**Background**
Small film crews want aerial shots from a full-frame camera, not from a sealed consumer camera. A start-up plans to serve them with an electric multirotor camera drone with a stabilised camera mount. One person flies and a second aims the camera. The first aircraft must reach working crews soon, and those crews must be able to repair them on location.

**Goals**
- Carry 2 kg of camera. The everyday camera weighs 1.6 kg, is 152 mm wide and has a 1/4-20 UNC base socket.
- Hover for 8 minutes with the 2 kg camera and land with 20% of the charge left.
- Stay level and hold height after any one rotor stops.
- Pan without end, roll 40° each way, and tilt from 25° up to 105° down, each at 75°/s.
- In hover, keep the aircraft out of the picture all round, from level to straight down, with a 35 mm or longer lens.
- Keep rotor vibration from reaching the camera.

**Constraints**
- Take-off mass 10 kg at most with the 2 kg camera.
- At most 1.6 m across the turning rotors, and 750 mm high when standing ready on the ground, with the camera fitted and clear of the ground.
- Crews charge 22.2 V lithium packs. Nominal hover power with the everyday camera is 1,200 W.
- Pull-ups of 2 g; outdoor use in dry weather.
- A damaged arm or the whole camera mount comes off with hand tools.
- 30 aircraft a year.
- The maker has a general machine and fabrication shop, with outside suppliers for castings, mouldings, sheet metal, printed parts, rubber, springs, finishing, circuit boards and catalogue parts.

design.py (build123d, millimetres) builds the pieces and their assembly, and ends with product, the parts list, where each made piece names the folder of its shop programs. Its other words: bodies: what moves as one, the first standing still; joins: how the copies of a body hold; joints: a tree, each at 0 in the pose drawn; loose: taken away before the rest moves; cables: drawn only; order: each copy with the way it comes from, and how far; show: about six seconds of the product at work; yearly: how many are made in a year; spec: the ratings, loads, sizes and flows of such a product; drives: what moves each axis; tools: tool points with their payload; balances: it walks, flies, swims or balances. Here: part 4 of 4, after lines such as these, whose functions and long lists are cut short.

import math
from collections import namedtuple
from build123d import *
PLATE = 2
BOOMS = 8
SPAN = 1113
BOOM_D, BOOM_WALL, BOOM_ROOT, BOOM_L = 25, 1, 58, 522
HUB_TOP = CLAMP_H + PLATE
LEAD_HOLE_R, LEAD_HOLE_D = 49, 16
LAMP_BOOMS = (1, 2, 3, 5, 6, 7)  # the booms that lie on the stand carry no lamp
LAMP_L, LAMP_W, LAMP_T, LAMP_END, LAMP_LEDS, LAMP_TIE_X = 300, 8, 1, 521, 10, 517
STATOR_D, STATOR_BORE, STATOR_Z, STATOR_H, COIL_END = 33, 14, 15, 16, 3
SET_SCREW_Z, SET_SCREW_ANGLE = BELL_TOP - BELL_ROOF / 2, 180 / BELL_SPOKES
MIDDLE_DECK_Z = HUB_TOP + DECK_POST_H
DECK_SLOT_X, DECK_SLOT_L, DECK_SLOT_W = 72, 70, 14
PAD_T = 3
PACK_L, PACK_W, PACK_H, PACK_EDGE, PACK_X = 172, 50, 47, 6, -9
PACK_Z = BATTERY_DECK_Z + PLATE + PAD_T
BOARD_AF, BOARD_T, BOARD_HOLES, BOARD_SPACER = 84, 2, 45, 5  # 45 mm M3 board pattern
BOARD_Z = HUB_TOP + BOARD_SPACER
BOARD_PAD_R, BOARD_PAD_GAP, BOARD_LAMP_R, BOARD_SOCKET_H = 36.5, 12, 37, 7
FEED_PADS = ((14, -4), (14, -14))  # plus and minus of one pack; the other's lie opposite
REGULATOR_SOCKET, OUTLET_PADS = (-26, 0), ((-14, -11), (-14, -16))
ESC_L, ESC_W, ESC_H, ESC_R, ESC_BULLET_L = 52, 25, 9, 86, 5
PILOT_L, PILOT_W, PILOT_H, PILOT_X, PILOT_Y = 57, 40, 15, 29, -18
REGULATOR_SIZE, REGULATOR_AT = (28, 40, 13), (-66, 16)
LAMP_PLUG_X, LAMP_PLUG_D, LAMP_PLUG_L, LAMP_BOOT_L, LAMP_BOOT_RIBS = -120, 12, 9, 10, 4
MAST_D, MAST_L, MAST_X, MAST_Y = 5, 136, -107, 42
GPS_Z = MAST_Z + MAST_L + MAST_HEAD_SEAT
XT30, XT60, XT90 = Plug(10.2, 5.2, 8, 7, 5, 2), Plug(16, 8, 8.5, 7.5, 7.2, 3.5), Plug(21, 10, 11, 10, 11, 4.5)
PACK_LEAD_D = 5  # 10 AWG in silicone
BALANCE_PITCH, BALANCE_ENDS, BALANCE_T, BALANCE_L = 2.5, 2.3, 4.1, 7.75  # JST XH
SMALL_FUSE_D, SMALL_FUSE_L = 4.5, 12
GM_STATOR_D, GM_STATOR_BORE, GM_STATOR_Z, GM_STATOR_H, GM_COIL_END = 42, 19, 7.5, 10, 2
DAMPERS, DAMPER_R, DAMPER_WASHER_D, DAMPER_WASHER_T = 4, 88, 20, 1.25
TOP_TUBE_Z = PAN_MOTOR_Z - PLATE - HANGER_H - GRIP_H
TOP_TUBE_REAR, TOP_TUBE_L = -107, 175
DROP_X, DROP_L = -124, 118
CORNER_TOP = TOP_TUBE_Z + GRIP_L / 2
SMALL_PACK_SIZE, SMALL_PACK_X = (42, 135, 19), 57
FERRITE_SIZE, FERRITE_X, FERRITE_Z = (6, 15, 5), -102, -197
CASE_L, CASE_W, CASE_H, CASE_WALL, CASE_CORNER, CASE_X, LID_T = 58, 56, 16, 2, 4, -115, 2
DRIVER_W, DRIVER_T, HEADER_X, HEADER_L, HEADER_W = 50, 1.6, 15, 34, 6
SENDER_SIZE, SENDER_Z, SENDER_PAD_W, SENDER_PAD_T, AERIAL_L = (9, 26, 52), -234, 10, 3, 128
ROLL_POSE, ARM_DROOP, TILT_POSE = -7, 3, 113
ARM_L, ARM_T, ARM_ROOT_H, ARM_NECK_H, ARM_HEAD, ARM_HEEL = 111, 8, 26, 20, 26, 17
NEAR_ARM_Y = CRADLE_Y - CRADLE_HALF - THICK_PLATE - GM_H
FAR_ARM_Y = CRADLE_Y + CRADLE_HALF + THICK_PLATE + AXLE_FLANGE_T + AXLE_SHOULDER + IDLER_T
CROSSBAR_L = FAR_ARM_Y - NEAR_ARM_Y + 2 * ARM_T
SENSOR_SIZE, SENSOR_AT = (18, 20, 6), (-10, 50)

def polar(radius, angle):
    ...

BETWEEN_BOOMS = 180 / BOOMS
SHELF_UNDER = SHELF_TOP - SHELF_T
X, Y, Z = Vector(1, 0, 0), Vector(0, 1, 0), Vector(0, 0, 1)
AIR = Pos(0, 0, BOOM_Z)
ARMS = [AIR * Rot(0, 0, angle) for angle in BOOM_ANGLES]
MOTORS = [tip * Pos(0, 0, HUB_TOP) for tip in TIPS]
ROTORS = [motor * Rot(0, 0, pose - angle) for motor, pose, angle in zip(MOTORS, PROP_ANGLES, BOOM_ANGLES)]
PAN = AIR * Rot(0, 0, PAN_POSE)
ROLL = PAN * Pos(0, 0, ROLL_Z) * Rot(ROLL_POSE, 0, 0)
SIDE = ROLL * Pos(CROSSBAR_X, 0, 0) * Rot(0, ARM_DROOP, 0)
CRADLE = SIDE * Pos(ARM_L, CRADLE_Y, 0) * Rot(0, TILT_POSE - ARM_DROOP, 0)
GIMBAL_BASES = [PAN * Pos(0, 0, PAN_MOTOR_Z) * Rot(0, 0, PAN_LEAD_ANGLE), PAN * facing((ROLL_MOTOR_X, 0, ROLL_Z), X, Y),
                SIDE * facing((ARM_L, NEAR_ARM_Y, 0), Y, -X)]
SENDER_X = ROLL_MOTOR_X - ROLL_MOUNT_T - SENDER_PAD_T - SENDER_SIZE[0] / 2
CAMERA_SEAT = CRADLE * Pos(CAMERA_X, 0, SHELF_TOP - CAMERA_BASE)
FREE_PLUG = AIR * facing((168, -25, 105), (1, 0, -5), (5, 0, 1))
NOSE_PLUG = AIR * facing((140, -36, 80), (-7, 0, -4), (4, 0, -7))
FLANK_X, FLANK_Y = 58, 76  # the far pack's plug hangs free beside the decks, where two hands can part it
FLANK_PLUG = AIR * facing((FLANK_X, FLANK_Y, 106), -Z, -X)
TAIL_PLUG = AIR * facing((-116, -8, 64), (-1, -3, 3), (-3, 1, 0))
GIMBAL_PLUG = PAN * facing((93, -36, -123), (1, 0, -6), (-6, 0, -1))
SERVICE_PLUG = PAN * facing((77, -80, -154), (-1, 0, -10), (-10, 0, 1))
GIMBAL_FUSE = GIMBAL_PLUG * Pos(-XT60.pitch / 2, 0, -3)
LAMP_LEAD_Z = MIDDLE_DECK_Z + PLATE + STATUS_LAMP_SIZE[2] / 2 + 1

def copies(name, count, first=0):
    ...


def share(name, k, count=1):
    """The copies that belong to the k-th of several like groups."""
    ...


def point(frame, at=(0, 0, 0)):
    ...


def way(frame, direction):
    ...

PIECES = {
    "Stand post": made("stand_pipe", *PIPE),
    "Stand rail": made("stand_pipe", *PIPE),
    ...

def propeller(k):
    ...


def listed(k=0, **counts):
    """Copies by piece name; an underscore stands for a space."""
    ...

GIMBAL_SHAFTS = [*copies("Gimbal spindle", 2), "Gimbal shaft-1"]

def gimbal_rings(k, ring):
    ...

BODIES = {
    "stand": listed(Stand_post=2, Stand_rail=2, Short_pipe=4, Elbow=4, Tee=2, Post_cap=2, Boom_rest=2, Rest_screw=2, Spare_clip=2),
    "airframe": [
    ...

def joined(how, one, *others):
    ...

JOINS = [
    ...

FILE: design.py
    *[join for strap in copies("Pack strap", 2) for join in joined("tie", strap, "Gimbal pack-1", "Pack tray-1")],
    *joined("tie", "Regulator tie-1", "Gimbal regulator-1", "Top tube-1"),
    *joined("tie", "Crossbar-1", *copies("Lead tie", 2)),
    *joined("tie", "Receiver tie-1", "Gimbal receiver-1", "Drop tube-1"),
    *joined("glue", "Controller case-1", *copies("Corner plate", 2)),
    *joined("glue", "Sender pad-1", "Roll motor mount-1", "Video sender-1"),
    ["Inertial sensor-1", "Shelf-1", "glue"],
]


def put(what, direction=None, travel=40, frame=Location(), **more):
    step = {"put": [what] if isinstance(what, str) else what, **more}
    return {**step, "from": way(frame, direction), "travel": travel} if direction else step


def group(name, *steps):
    return {"group": name, "steps": list(steps)}


def rotor_drive_steps(k):
    n, rotor = k + 1, ROTORS[k]
    rings = list(zip(share("Motor bearing outer ring", k, 2), share("Motor bearing inner ring", k, 2)))
    return [
        group(f"bell {n}", put(f"Motor bell cap-{n}"), put(f"Propeller adapter-{n}", Z, 10), put(share("Adapter screw", k, 3), Z),
              put(f"Motor shaft-{n}", -Z, 15), put(f"Set screw-{n}", X, 25, rotor * Rot(0, 0, SET_SCREW_ANGLE)), put(f"Shim-{n}", -Z, 45),
              put(f"Motor yoke-{n}", -Z), put(f"Motor magnet ring-{n}", -Z)),
        group(f"rotor drive {n}", put(f"Motor base-{n}"), put(list(rings[0]), -Z, 10), put(list(rings[1]), Z, 10),
              put(listed(k, Motor_stator_core=1, Motor_winding=1), Z), put(f"@bell {n}", Z, 50), put(f"E-clip-{n}", -X, 25, rotor),
              put(f"Motor plate-{n}", -Z, 10), put(share("Motor screw", k, 4), -Z, 10))]


def gimbal_motor_steps(k):
    n, frame = k + 1, GIMBAL_BASES[k]
    lower, *upper = [put(list(rings), side, 10, frame) for *rings, side in zip(gimbal_rings(k, "outer"), gimbal_rings(k, "inner"), (-Z, Z))]
    stator, bell = put(listed(k, Gimbal_stator_core=1, Gimbal_winding=1), Z, 25, frame), put(f"@gimbal bell {n}", Z, 30, frame)
    # The tilt motor's lower bearing goes in last, so that a tube through the column backs the upper inner ring as the shaft enters.
    # A flat punch then drives both rings of the lower one, with the base screwed to the press plate and the shaft's head on a stop.
    steps = [*upper, stator, bell, lower] if upper else [lower, stator, bell]
    return [
        group(f"gimbal bell {n}", put(f"Gimbal bell cap-{n}"), put(GIMBAL_SHAFTS[k], Z, 35, frame),
              put(f"Gimbal yoke-{n}", -Z, 30, frame), put(f"Gimbal magnet ring-{n}", -Z, 30, frame)),
        group(f"gimbal motor {n}", put(f"Gimbal motor base-{n}"), *steps)]


ORDER = [
    *[step for k in range(BOOMS) for step in rotor_drive_steps(k)],
    *[step for k in range(3) for step in gimbal_motor_steps(k)],
    group("pan support", put("Pan bearing housing-1"), put(["Pan bearing outer ring-1", "Pan bearing inner ring-1"], -Z, 15),
          put("Upper cage plate-1", -Z, 10), put(copies("Housing screw", 4), -Z, 15)),
    *[group(f"front block {k + 1}", put(f"Cage block-{k + 3}"), put(f"Cage dowel-{k + 1}", -Z, 10), put(f"Cage dowel-{k + 3}", Z, 10)) for k in range(2)],
    group("pan drive", put("@gimbal motor 1"), put("Lower cage plate-1", -Z, 10), put(copies("Pan motor screw", 4), -Z, 10),
          put("Short bearing spacer-1", Z, 20), put(copies("Cage block", 2), Z, 50), put("@front block 1", Z, 50), put("@front block 2", Z, 50),
          put("@pan support", Z, 20), put("Long bearing spacer-1", Z, 15),
          put(copies("Cage bolt", 4, 4), -Z), put(copies("Cage nut", 4), Z, 15), put(copies("Cage bolt", 4), Z), put(copies("Hanger", 4), -Z, 10)),
    group("roll support", put("Roll support-1"), put(["Roll bearing outer ring-1", "Roll bearing inner ring-1"], -X, 15, PAN),
          put(copies("Roll dowel", 2), -X, 15, PAN)),
    group("roll drive", put("@gimbal motor 2"), put("Roll motor mount-1", -X, 10, PAN), put(copies("Roll motor screw", 4), -X, 15, PAN),
          put("Long bearing spacer-2", X, 20, PAN), put("@roll support", X, 50, PAN), put("Short bearing spacer-2", X, 10, PAN),
          put("Roll plate-1", X, 10, PAN), put(copies("Roll plate screw", 4), X, 30, PAN), put(copies("Tube clamp", 2, 5), X, 20, PAN),
          put("Crossbar-1", Y, CROSSBAR_L, ROLL), put(copies("Crossbar screw", 4), X, 30, PAN)),
    group("tilt drive", put("@gimbal motor 3"), put("Circlip-1", -Y, 10, ROLL), put("Cheek-1", Y, 10, ROLL), put(copies("Cheek screw", 4), Y, 15, ROLL)),
    group("idler", put("Idler housing-1"), put(["Idler bearing outer ring-1", "Idler bearing inner ring-1"], -Y, 10, ROLL),
          put("Idler axle-1", -Y, 15, ROLL), put("Circlip-2", Y, 10, ROLL), put("Cheek-2", -Y, 10, ROLL), put(copies("Cheek screw", 4, 4), -Y, 15, ROLL)),
    group("cradle", put("Shelf-1"), put(copies("Shelf block", 2), -Z, 20, CRADLE), put(copies("Shelf screw", 4), Z, 15, CRADLE),
          put("Inertial sensor-1", -Z, 40, CRADLE), put("@tilt drive", -Y, 15, ROLL), put(copies("Balance screw", 3), -Y, 40, ROLL),
          put("@idler", Y, 15, ROLL), put(copies("Balance screw", 3, 3), Y, 30, ROLL)),
    group("top tube", put("Top tube-1"), put(copies("Corner clamp", 2), -X, 30, PAN), put(copies("Tube clamp", 3), X, 150, PAN)),
    group("drop tube", put("Drop tube-1"), put(copies("Corner clamp", 2, 2), Z), put(copies("Tube clamp", 2, 3), -Z, 30)),
    group("gimbal", put("Corner plate-1"), put("@top tube", -Y, 20, PAN), put("@drop tube", -Y, 20, PAN),
          put("Corner plate-2", -Y, 10, PAN), put(copies("Corner bolt", 8), -Y, 40, PAN), put(copies("Corner nut", 8), Y, 15, PAN),
          put("Pack tray-1", Z, 20), put(copies("Tray bolt", 2), Z), put(copies("Tray nut", 2), -Z, 15),
          put(["Gimbal pack-1", "Gimbal regulator-1"], Z, 20), put(copies("Pack strap", 2), in_place="wound"), put("Regulator tie-1", in_place="tied"),
          put("@pan drive", Z, 30), put(copies("Hanger screw", 4), -Z, 30),
          put("Controller case-1", Z, 70), put("Gimbal controller board-1", Z, 70), put("Controller lid-1", Z, 60), put(copies("Lid screw", 4), Z, 60),
          put(copies("Roll spacer", 4), -X, 30, PAN), put("@roll drive", -Z, 70),
          put(copies("Roll mount bolt", 4), -X, 55, PAN), put(copies("Roll mount nut", 4), X, 20, PAN),
          put("Sender pad-1", -X, 20, PAN), put(["Video sender-1", "Video aerial-1"], -X, 20, PAN),
          put("Gimbal receiver-1", X, 30, PAN), put("Receiver tie-1", in_place="tied"),
          put("Side arm-1", -Y, 15, ROLL), put("@cradle", Y, CROSSBAR_L, ROLL),
          put(copies("Arm screw", 4), -Y, 20, ROLL), put("Side arm-2", Y, 15, ROLL), put(copies("Arm screw", 4, 4), Y, 20, ROLL),
          put("Pinch screw-1", Z, 30, SIDE), put("Pinch screw-2", -Z, 30, SIDE), put(copies("Lead tie", 2), in_place="tied"),
          put(["Camera body-1", "Camera lens-1", "Front glass-1"], Z, 140, CRADLE), put("Tripod screw-1", -Z, 12, CRADLE),
          put(["Socket plug-1", "Plugged pair-1", "Small balance plug-1", "Gimbal fuse-1"], X, 60, PAN), put("Ferrite ring-1", X, 15, PAN),
          put("Mount plate-1", Z, 10), put(copies("Mount plate screw", 4), Z, 30)),
    *[group(f"arm {k + 1}", put(f"Boom-{k + 1}"), put(share("Tip clamp", k, 2), X, 50, ARMS[k]),
            put(f"@rotor drive {k + 1}", Z, 20), put(share("Tip bolt", k, 4), -Z, 45), put(share("Tip nut", k, 4), Z, 70)) for k in range(BOOMS)],
    group("hub top", put("Upper hub plate-1"), put(copies("Grommet", BOOMS), Z, 10), put(copies("Lower deck post", 4), Z, 10), put(copies("Post screw", 4), -Z, 15),
          put(copies("Board screw", 4), -Z, 20), put(copies("Board spacer", 4), Z)),
    group("battery deck", put("Battery deck-1"), put("Mast foot-1", Z, 10), put(copies("Mast screw", 3), -Z, 10),
          put("Mast-1", Z, 20), put("Mast head-1", Z, 20), put("GPS puck-1", Z, 10), put(["Pack pad-1", "Receiver-1"], Z, 30)),
    # The hub is bolted up loosely. Each arm slides in to a mark on its boom and is set upright on a flat table; then the bolts are tightened.
    group("aircraft", put("Lower hub plate-1"), put(copies("Damper", DAMPERS), Z, 15), put(copies("Damper post", DAMPERS), -Z, 20),
          put(copies("Damper washer", DAMPERS), Z, 10), put(copies("Damper screw", DAMPERS), Z, 15),
          put(copies("Root bolt", 4 * BOOMS), -Z, 50), put(copies("Root clamp", 2 * BOOMS), Z, 45), put("@hub top", Z, 20),
          put(copies("Root nut", 4 * BOOMS), Z), *[put(f"@arm {k + 1}", X, 75, ARMS[k]) for k in range(BOOMS)],
          put(copies("Lamp strip", len(LAMP_BOOMS)), -Z, 20), put(copies("Lamp tie", len(LAMP_BOOMS)), in_place="tied"),
          # The speed controllers and the heavy leads are soldered to the power board on the bench, and go in with it.
          put(["Power board-1", *listed(Speed_controller_sleeve=BOOMS, Speed_controller_board=BOOMS)], Z), put(copies("Board nut", 4), Z),
          put("Middle deck-1", Z, 20), put(copies("Upper deck post", 4), Z, 10), put(["Flight controller pad-1", "Regulator-1", "Status lamp-1"], Z),
          put(["Flight controller case-1", "Flight controller board-1"], Z), put("@battery deck", Z, 10), put(copies("Deck screw", 4), Z, 60),
          put("Flight pack-1", Z, 70), put("Flight pack-2", Z, 70), put("Flight strap-1", in_place="wound"),
          put(["Under cord-1", *copies("Cord hook", 2)], in_place="tied"), put(["Over cord-1", *copies("Cord hook", 2, 2)], in_place="tied"),
          put(["Pack plug-1", "Nose plug-1", "Nose plug sleeve-1", "Balance plug-1"], X, 60), put("Flank plug pair-1", Y),
          put(["Outlet plug-1", "Booted plug-1"], -X), put("@gimbal", -Z, 30),
          *[put(screw, path=[[0, 0, -16], [round(v, 1) for v in (*polar(80, BETWEEN_BOOMS + k * 360 / DAMPERS), 0)]])
            for k, screw in enumerate(copies("Gimbal screw", DAMPERS))],
          put([propeller(k) for k in range(BOOMS)], Z), put(copies("Propeller washer", BOOMS), Z, 25), put(copies("Propeller nut", BOOMS), Z, 25)),
    group("stand end", put("Tee-2"), put("Short pipe-3", Y, 25), put("Short pipe-4", -Y, 25), put("Elbow-3", Y, 25), put("Elbow-4", -Y, 25)),
    put("Tee-1"), put("Short pipe-1", Y, 25), put("Short pipe-2", -Y, 25), put("Elbow-1", Y, 25), put("Elbow-2", -Y, 25),
    put(copies("Stand rail", 2), -X, 25), put("@stand end", -X, 25), put(copies("Stand post", 2), Z, 25),
    put("Spare clip-2", Z, 320), put("Spare clip-1", Z, 320), put(copies("Post cap", 2), Z, 25), put(copies("Boom rest", 2), Z, 10),
    put(copies("Rest screw", 2), Z, 45), put("@aircraft", Z, 450),
]


# ---------------------------------------------------------------- cables

RED, SOOT, GREEN, YELLOW, BROWN, WHITE = (f"{colour} rubber" for colour in ("#c0302a", "#15161a", "#7cc230", "#d8a82c", "#6b4034", "#e6e6e6"))


def run(body, frame, *points):
    """Corners of a lead's way that move with one body."""
    return [(body, (frame * Pos(*at)).position) for at in points]


def lead(d, cores, corners, bend=None):
    """Wires side by side along the corners, each rounded to 3.5 diameters, or to bend, as far as the straights allow."""
    places = [at for _, at in corners]
    spans = [b - a for a, b in zip(places, places[1:])]
    turns = [0, *[math.radians(a.get_angle(b)) for a, b in zip(spans, spans[1:])], 0]
    room = [span.length / max(math.tan(a / 2) + math.tan(b / 2), 1e-6) for span, a, b in zip(spans, turns, turns[1:])]
    across = spans[0].cross(spans[1]).normalized() if spans[1:] else Z
    stations = [(*corners[0], spans[0].normalized(), across)]
    for k in range(1, len(spans)):
        radius = min(bend or d * (3 + len(cores) / 2), room[k - 1], room[k])
        heading, pivot = spans[k - 1].normalized(), spans[k - 1].cross(spans[k]).normalized()
        outward, steps = heading.cross(pivot) * radius, math.ceil(turns[k] / 0.6)
        centre = places[k] - heading * radius * math.tan(turns[k] / 2) - outward
        for step in range(steps + 1):
            out, ahead, beside = (v.rotate(Axis((0, 0, 0), pivot), math.degrees(turns[k]) * step / steps) for v in (outward, heading, across))
            stations.append((corners[k][0], centre + out, ahead, beside))
        across = beside
    stations.append((*corners[-1], spans[-1].normalized(), across))
    apart = [s for s, following in zip(stations, stations[1:]) if (following[1] - s[1]).length > 0.5] + stations[-1:]
    return [{"d": d, "finish": finish, "through": [
        [body, [round(v, 2) for v in at + beside * d * (n - (len(cores) - 1) / 2)], [round(v, 4) for v in ahead]] for body, at, ahead, beside in apart]}
        for n, finish in enumerate(cores)]


def aloft(*points, frame=AIR):
    return run("airframe", frame, *points)


def slung(*points, frame=PAN):
    return run("pan link", frame, *points)


def pins(size, side, *heights):
    """Places on the line of one pin of a plug; side 1 is plus, which every XT plug has on its flat side."""
    return [(-side * size.pitch / 2, 0, z) for z in heights]


BOARD_TOP = BOARD_Z + BOARD_T
PLUG_START = 1.5  # the solder cups of a socket half; those of its pin half follow
XT60_END, XT90_END = (2 * size.body + size.nose - PLUG_START for size in (XT60, XT90))
PILOT_REAR, PILOT_SOCKET_Z = PILOT_X - PILOT_L / 2, MIDDLE_DECK_Z + PLATE + PAD_T + PILOT_H / 2 + 1
HEADER_Z, HEADER_LOOP_Z = CORNER_TOP + CASE_H + LID_T + 3, -52
POLES_OF_PAIR = ((1, RED), (-1, SOOT))
MOTOR_TAIL = [(15, 0, GM_STATOR_Z - GM_COIL_END), (24, 0, 2), (34, 0, 2)]


def arm_leads(k):
    """Three phases from the speed controller through the boom, its supply pair and its throttle lead."""
    arm, tip, bullet_z, inner = ARMS[k], SPAN / 2, HUB_TOP + 4.2, ESC_R - ESC_L / 2
    outer, socket_y = ESC_R + ESC_L / 2 + ESC_BULLET_L, PILOT_Y - 12 + 3 * k
    phases = [lead(2.5, [SOOT], aloft(
        (outer, 6 * n, bullet_z), (outer + 12, 6 * n, bullet_z), (outer + 12, 2.6 * n, 40), (LEAD_HOLE_R + 2, 2.6 * n, 40),
        (LEAD_HOLE_R + 2, 2.6 * n, 4), (tip + 29.5, 2.6 * n, 4), (tip + 29.5, 2.6 * n, HUB_TOP + 4), (tip + 12.5, 2.6 * n, HUB_TOP + 4),
        (tip + 12.5, 2.6 * n, HUB_TOP + STATOR_Z - COIL_END + 0.6), frame=arm)) for n in (-1, 0, 1)]
    supply = [lead(2.8, [colour], aloft(
        (inner + 2.5, side * 4, HUB_TOP + 5), (inner - 9, side * BOARD_PAD_GAP / 2, HUB_TOP + 6.5), (inner - 16, side * BOARD_PAD_GAP / 2, HUB_TOP + 12),
        (BOARD_PAD_R, side * BOARD_PAD_GAP / 2, BOARD_TOP + 1), frame=arm)) for side, colour in POLES_OF_PAIR]
    throttle = lead(1.1, [BROWN, YELLOW], aloft(
        (inner + 1, 9.5, HUB_TOP + 3.5), (inner - 7, 9.5, HUB_TOP + 3.5), (inner - 7, 9.5, MIDDLE_DECK_Z - 2), frame=arm) + aloft(
        (-24, socket_y, MIDDLE_DECK_Z - 2), (-24, socket_y, PILOT_SOCKET_Z - 1.5), (PILOT_REAR - 1, socket_y, PILOT_SOCKET_Z - 1.5)))
    return [*phases, *supply, throttle]


def lamp_lead(k):
    socket, tip = polar(BOARD_LAMP_R, -BETWEEN_BOOMS), SPAN / 2
    return lead(1.8, [GREEN, GREEN], aloft(
        (*socket, BOARD_TOP + BOARD_SOCKET_H), (*socket, 39), (LEAD_HOLE_R - 3.5, 0, 39), (LEAD_HOLE_R - 3.5, 0, -2), (tip + 29, 0, -2),
        (tip + 41, 0, -18), (tip + 28, 0, -29), (tip - 14, 0, -20), (LAMP_END, 0, -BOOM_D / 2 - 1.4), frame=ARMS[k]), 12)


def pack_leads(side, colour):
    """Both flight packs to their plugs, and on from the plugs' mates through the middle deck to the power board."""
    nose, top, apart = PACK_X + PACK_L / 2, PACK_Z + PACK_H, side * (PACK_LEAD_D / 2 + 0.1)
    (x, y), flank_x = FEED_PADS[side < 0], FLANK_X + side * XT90.pitch / 2
    over, under, slot_y = MIDDLE_DECK_Z + PLATE + PACK_LEAD_D / 2 + 1, MIDDLE_DECK_Z - 7, -23 + 4 * side
    return [lead(PACK_LEAD_D, [colour], corners, bend) for corners, bend in (
        (aloft((nose - 5, -25 - apart, top - 5), (92, -25 - apart, 149), (132 - apart, -25 - side, 146 - apart))
         + aloft(*pins(XT90, side, -22, PLUG_START), frame=FREE_PLUG), 40),
        (aloft(*pins(XT90, side, XT90_END, XT90_END + 16 + 3 * side), frame=NOSE_PLUG)
         + aloft((DECK_SLOT_X + 7, slot_y, over), (DECK_SLOT_X - 11, slot_y, under), (x, y, under), (x, y, BOARD_TOP)), None),
        (aloft((flank_x, PACK_W - 2, top - 8), (flank_x, FLANK_Y, top - 8)) + aloft(*pins(XT90, side, PLUG_START), frame=FLANK_PLUG), None),
        (aloft(*pins(XT90, side, XT90_END), frame=FLANK_PLUG)
         + aloft((flank_x, FLANK_Y, over + 4), (flank_x, 25 - 5 * side, over + 4), (-x, -y, over + 4), (-x, -y, BOARD_TOP)), None))]


def board_leads(side, colour):
    """From the power board to the regulator and to the accessory outlet at the tail."""
    plug, outlet, (x, y) = (REGULATOR_SOCKET[0], REGULATOR_SOCKET[1] + side * BALANCE_PITCH / 2), OUTLET_PADS[side < 0], REGULATOR_AT
    socket = (x + REGULATOR_SIZE[0] / 2 - 1.5, y + 2 * side, MIDDLE_DECK_Z + PLATE + REGULATOR_SIZE[2] / 2 + 1)
    return [lead(1.8, [colour], aloft((*plug, BOARD_TOP + BOARD_SOCKET_H), (*plug, socket[2]), (socket[0] + 12, *socket[1:]), socket)),
            lead(2.5, [colour], aloft((*outlet, BOARD_TOP), (*outlet, 44), (-70, 14 + 2 * side, 44), (-96, 14 + 2 * side, 43 + 2.5 * side))
                 + aloft(*pins(XT30, side, -29, PLUG_START), frame=TAIL_PLUG))]


def to_pilot(y, x=-14):
    return [(x, y, PILOT_SOCKET_Z + 1.5), (PILOT_REAR - 1, y, PILOT_SOCKET_Z + 1.5)]


def to_header(side, y):
    """Down into the front (1) or the rear (-1) sockets of the gimbal controller."""
    return [(CASE_X + side * HEADER_X, y, HEADER_LOOP_Z), (CASE_X + side * HEADER_X, y, HEADER_Z)]


def through_top_tube(flank, side):
    """In at the front mouth, out past the drop tube, and up to the gimbal controller."""
    z, front = TOP_TUBE_Z + 1.3 * side, TOP_TUBE_REAR + TOP_TUBE_L
    return slung((front + 9, 5.5 * flank, z), (TOP_TUBE_REAR - 2, 5.5 * flank, z), (DROP_X + 5, 10.5 * flank, z), (-160 + 1.3 * side, 10.5 * flank, z),
                 (-154 + 1.3 * side, flank * (14 + 1.3 * side), HEADER_LOOP_Z), *to_header(-1, flank * (14 + 1.3 * side)))


def gimbal_supply(side, colour):
    """From the gimbal's pack to its plug, plus by way of the fuse; on to the controller; and back out to the spare socket."""
    front = SMALL_PACK_X + SMALL_PACK_SIZE[0] / 2
    end = slung((0, 0, -SMALL_FUSE_L), frame=GIMBAL_FUSE) if side > 0 else slung(*pins(XT60, side, PLUG_START), frame=GIMBAL_PLUG)
    return [
        lead(2.2, [colour], slung((front, -30 + 1.5 * side, -74), (front + 9, -30 + 1.5 * side, -74)) + slung(*pins(XT60, side, -22), frame=GIMBAL_PLUG) + end),
        lead(2.2, [colour], slung(*pins(XT60, side, XT60_END, XT60_END + 10), frame=GIMBAL_PLUG) + slung((99 + 2 * side, -14, -152), (94 + 2 * side, 5.5, -122))
             + through_top_tube(1, side)),
        lead(2.2, [colour], slung(*pins(XT60, side, PLUG_START, -14), frame=SERVICE_PLUG)
             + slung((78 + 1.5 * side, -32, -132), (90 + 1.5 * side, -8, -124)) + through_top_tube(-1, side))]


def through_axle(side):
    """From the cradle through the idler axle, back along the far side arm and in along the crossbar."""
    outside = FAR_ARM_Y + ARM_T
    return run("cradle", CRADLE, (1.3 * side, 66, 0)) + run(
        "roll link", SIDE, (ARM_L, outside + 7, -1.3 * side), (ARM_L - 30, outside + 3, -1.3 * side), (24, outside + 3, 16 - 1.3 * side),
        (10, FAR_ARM_Y, 17 - 1.3 * side), (1.6 * side, FAR_ARM_Y - 25, 10.5), (1.6 * side, 45, 10.5))


LEADS = [
    *[cable for k in range(BOOMS) for cable in arm_leads(k)],
    *[lamp_lead(k) for k in LAMP_BOOMS],
    *[cable for pole in POLES_OF_PAIR for cable in (*pack_leads(*pole), *board_leads(*pole), *gimbal_supply(*pole))],
    lead(2.2, [RED], slung((0, 0, 0), frame=GIMBAL_FUSE) + slung(*pins(XT60, 1, PLUG_START), frame=GIMBAL_PLUG)),
    lead(1.4, [RED, YELLOW, SOOT], aloft((72, -33, 127), (92, -33, 155), (112, -33, 155)), 25),
    lead(1.3, [RED, YELLOW, SOOT], slung((78, -45, -82.7), (91, -45, -87))),
    # Regulator, status lamp, GPS and receiver to the flight controller
    lead(1.6, [RED, SOOT], aloft((-53.5, 9, 57.5), (-40, 9, 57.5), (-44, -14, 72), (-76, -30, 72), (-70, -48, 56), (-36, -42, 56), *to_pilot(-29, -20)), 12),

    lead(1.6, [SOOT, BROWN], aloft((-96.5, -18, LAMP_LEAD_Z), (LAMP_PLUG_X, -18, LAMP_LEAD_Z))),
    lead(1.6, [SOOT, BROWN], aloft((LAMP_PLUG_X - LAMP_PLUG_L - LAMP_BOOT_L, -18, LAMP_LEAD_Z), (-153, -18, LAMP_LEAD_Z), (-153, -24, 24),
                                   (-100, -27, 27), (-32, -24, 38), *to_pilot(-24, -32)), 14),
    lead(1.5, [SOOT, SOOT], aloft((MAST_X, MAST_Y + 19, GPS_Z), (MAST_X, MAST_Y + 19, 214), (MAST_X, MAST_Y + 4, 200), (MAST_X, MAST_Y + 4, 168),
                          (-112, MAST_Y + 3, 133), (-126, MAST_Y, 70), (-60, 30, 70), *to_pilot(-8, -36)), 12),
    lead(1.4, [BROWN, RED, YELLOW], aloft((109.5, -14, 90.5), (122, -14, 90.5), (122, -14, PILOT_SOCKET_Z), (PILOT_X + PILOT_L / 2 + 1, -14, PILOT_SOCKET_Z)), 10),
    # The receiver's two whisker aerials
    lead(1.2, [WHITE], aloft((90, -43, 90), (96, -60, 86), (101, -66, 58), (80, -112, 28), (43, -134, 4)), 30),
    lead(1.2, [WHITE], aloft((104, -43, 90), (108, -62, 86), (108, -85, 35), (91, -125, -1), (81, -130, -17)), 30),
    # Pan, roll and tilt motors
    lead(1.3, [RED] * 3, slung(*MOTOR_TAIL, frame=GIMBAL_BASES[0]) + slung((-24, -34, -60), (-48, -32, -46), (-76, -28, -41), *to_header(1, -13)), 12),
    lead(1.3, [SOOT] * 3, slung(*MOTOR_TAIL, frame=GIMBAL_BASES[1]) + slung((-153, 28, -195), (-154, 20, -160), (-149, 24, -125), (-166, 20, -90),
                                                                      (-160, 8, HEADER_LOOP_Z), *to_header(-1, 8)), 12),
    lead(1.3, [BROWN, RED, YELLOW], run("roll link", GIMBAL_BASES[2], *MOTOR_TAIL[:2]) + run("roll link", SIDE, (11, NEAR_ARM_Y + 2, 0), (11, -50, 0), (18, -46, -24))
         + slung((-125, -44, -278), (-160, -38, -256), (-160, -34, -220), (-130, -26, -178), (-113, -30, -122), (-108, -34, -85),
                 (-104, -33, HEADER_LOOP_Z), *to_header(1, -7)), 20),
    # Inertial sensor and video
    lead(1.1, [SOOT, RED], run("cradle", CRADLE, (SENSOR_AT[0] + 7.5, SENSOR_AT[1], SHELF_UNDER - 4), (16, SENSOR_AT[1] + 4, SHELF_UNDER - 4), (14, 66, -20))
         + through_axle(1) + slung((-100, 44, -190), (-88, 34, -150), (-104, 34, -120), (-104, 33, HEADER_LOOP_Z), *to_header(1, 11))),
    lead(1.1, [YELLOW, SOOT], run("cradle", CAMERA_SEAT, (-28, 79, 0), (-11, 79, 0), (-11, 66, 5)) + through_axle(-1)
         + slung((-125, 58, -196), (-160, 34, -186), (SENDER_X, 8, -192), (SENDER_X, 8, SENDER_Z + SENDER_SIZE[2] / 2))),
    # Video sender's supply; the gimbal regulator's input and output; the gimbal receiver's channels and aerials
    lead(1.2, [RED, SOOT], slung((SENDER_X - 4.5, -6, -211), (-196, -8, -202), (-214, -8, -156), (-192, -8, -138), (-168, -8, -132), (-164, -6, -90),
                           (-156, -4, HEADER_LOOP_Z), *to_header(-1, -4)), 25),
    lead(1.3, [RED, SOOT], slung((-16.5, 0, -90.5), (-26, 0, -88), (-30, 23, -82), (-78, 22, -76), (-82, 20, HEADER_LOOP_Z), *to_header(1, 15))),
    lead(2, [SOOT, SOOT], slung((8.5, 0, -90.5), (21, 0, -86), (16, -24, -82), (-14, -22, -94), (-49, -20, -113), (-72, -14, -161),
                                (FERRITE_X + 2, -16, FERRITE_Z), (FERRITE_X, 10, FERRITE_Z), (-104, 6, -180))),
    lead(1.2, [BROWN, RED, YELLOW], slung((-108, -4, -147), (-108, -4, -133), (-96, -20, -130), (-80, -22, -153), (-46, -22, -138), (-44, -22, -110), (-80, -24, -84),
                          (-82, -2, HEADER_LOOP_Z), *to_header(1, 0)), 14),
    lead(1, [WHITE], slung((-108, -7, -147), (-112, -20, -124), (-165, -18, -126), (-194, -14, -144), (-229, -12, -154)), 25),
    lead(1, [WHITE], slung((-112, -12, -152), (-140, -22, -140), (-169, -18, -151), (-195, -14, -186), (-226, -12, -221)), 25),
]
CABLES = [core for cores in LEADS for core in cores]

ROTOR_JOINTS = [f"rotor {k + 1}" for k in range(BOOMS)]


def spin(turns):
    return {name: 360 * turns * (1, -1)[k % 2] for k, name in enumerate(ROTOR_JOINTS)}


product = {
    "name": "Octocopter camera drone with three-axis gimbal and pipe stand",
    "yearly": 30,
    "pieces": PIECES,
    "bodies": BODIES,
    "joins": JOINS,
    "joints": [
        {"name": "take-off", "type": "slide", "on": "stand", "moves": "airframe", "at": point(AIR), "axis": [0, 0, 1], "range": [0, 450], "loose": True},
        *[{"name": name, "type": "hinge", "on": "airframe", "moves": name, "at": point(motor), "axis": [0, 0, 1]}
          for name, motor in zip(ROTOR_JOINTS, MOTORS)],
        {"name": "pan", "type": "hinge", "on": "airframe", "moves": "pan link", "at": point(GIMBAL_BASES[0]), "axis": [0, 0, 1]},
        {"name": "roll", "type": "hinge", "on": "pan link", "moves": "roll link", "at": point(GIMBAL_BASES[1]), "axis": way(PAN, X),
         "range": [-45 - ROLL_POSE, 45 - ROLL_POSE]},
        {"name": "tilt", "type": "hinge", "on": "roll link", "moves": "cradle", "at": point(GIMBAL_BASES[2]), "axis": way(ROLL, Y),
         "range": [-30 - TILT_POSE, 120 - TILT_POSE]},
    ],
    "drives": [
        *[{"joint": name, "by": listed(k, Motor_stator_core=1, Motor_magnet_ring=1), "rated": 0.3, "peak": 0.58, "speed": 42000, "brake": False}
          for k, name in enumerate(ROTOR_JOINTS)],
        {"joint": "pan", "by": ["Gimbal magnet ring-1", "Gimbal stator core-1"], "rated": 0.3, "peak": 0.38, "speed": 90, "brake": False},
        {"joint": "roll", "by": ["Gimbal stator core-2", "Gimbal magnet ring-2"], "rated": 0.3, "peak": 0.38, "speed": 90, "brake": False},
        {"joint": "tilt", "by": ["Gimbal stator core-3", "Gimbal magnet ring-3"], "rated": 0.3, "peak": 0.38, "speed": 90, "brake": False},
    ],
    "tools": [{"on": "Shelf-1", "at": point(CRADLE), "payload_kg": 0.4}],
    "balances": True,
    # Flight rail, 22.2 V: two 6 Ah packs in parallel, 52 A in hover and 176 A for seconds, each through an XT90 pair (88 A of its 90) and
    #   10 AWG leads to the power board. As on any multirotor the packs have no fuse, whose opening would drop the aircraft. From the
    #   board's pads: eight 40 A speed controllers (16 AWG pairs), each with three phase leads through its boom to a rotor motor (24 A peak,
    #   no encoder, no brake). Behind three separate fuses: six lamp strips (0.07 A each, 1 A), the accessory outlet (3 A) and the regulator
    #   (3 A), so that no fault in a lamp or an accessory reaches the flight controller. The near pack's plug is pulled; it is pushed home
    #   for flight.
    # Control rail, 5 V 3 A: from the regulator to the flight controller, and from its sockets to receiver, GPS, status lamp and the
    #   eight throttle inputs. The regulator's sensor watches the packs: its buzzer warns at 21 V, and the controller lands at 20 V.
    # Gimbal rail, 11.1 V 5 A: its own pack through a 7 A fuse, an XT60 pair and the top tube to the gimbal controller, which drives pan,
    #   roll and tilt (1.5 A peak each), stops them at 10 V, and feeds the inertial sensor and the video sender. The gimbal regulator gives
    #   5 V 1 A to the gimbal receiver. No lead crosses the pan axis.
    # Stop: the pilot's disarm switch shuts all throttle inputs; without the radio link the aircraft flies home and lands. Pulling the
    #   two XT90 plugs, at the nose and on the far flank, isolates the drives.
    "cables": CABLES,
    "order": ORDER,
    "show": [
        {"move": {**spin(2), "roll": -ROLL_POSE, "tilt": -TILT_POSE}, "seconds": 1.5},
        {"move": {**spin(6), "take-off": 430}, "seconds": 1.5, "steady": True},
        {"move": {**spin(10), "pan": -100, "roll": 25 - ROLL_POSE, "tilt": 35 - TILT_POSE}, "seconds": 1.5, "steady": True},
        {"move": {**spin(14), "pan": 100, "roll": -22 - ROLL_POSE, "tilt": -TILT_POSE}, "seconds": 1.5, "steady": True},
        {"move": {**spin(15), "pan": 50, "roll": -ROLL_POSE, "tilt": 20 - TILT_POSE}, "seconds": 0.4, "steady": True},
        {"move": {**spin(17), "pan": 0, "roll": 0, "tilt": 0}, "seconds": 0.8, "steady": True},
        {"move": {**spin(19), "take-off": 0}, "seconds": 1.2},
    ],
    # Loads: a rotor's full thrust, and what the rated 2 kg add to the camera's own weight in a pull-up of 2 g.
    "spec": {"grams": 9600, "volts": 22.2, "watts": 1200, "mates": [["Tripod screw-1", "1/4-20"]],
             "loads": [{"on": "Motor plate-1", "newtons": 23.6, "way": [0, 0, 1]}, {"on": "Shelf-1", "newtons": 24, "way": [0, 0, -1]}]},
}
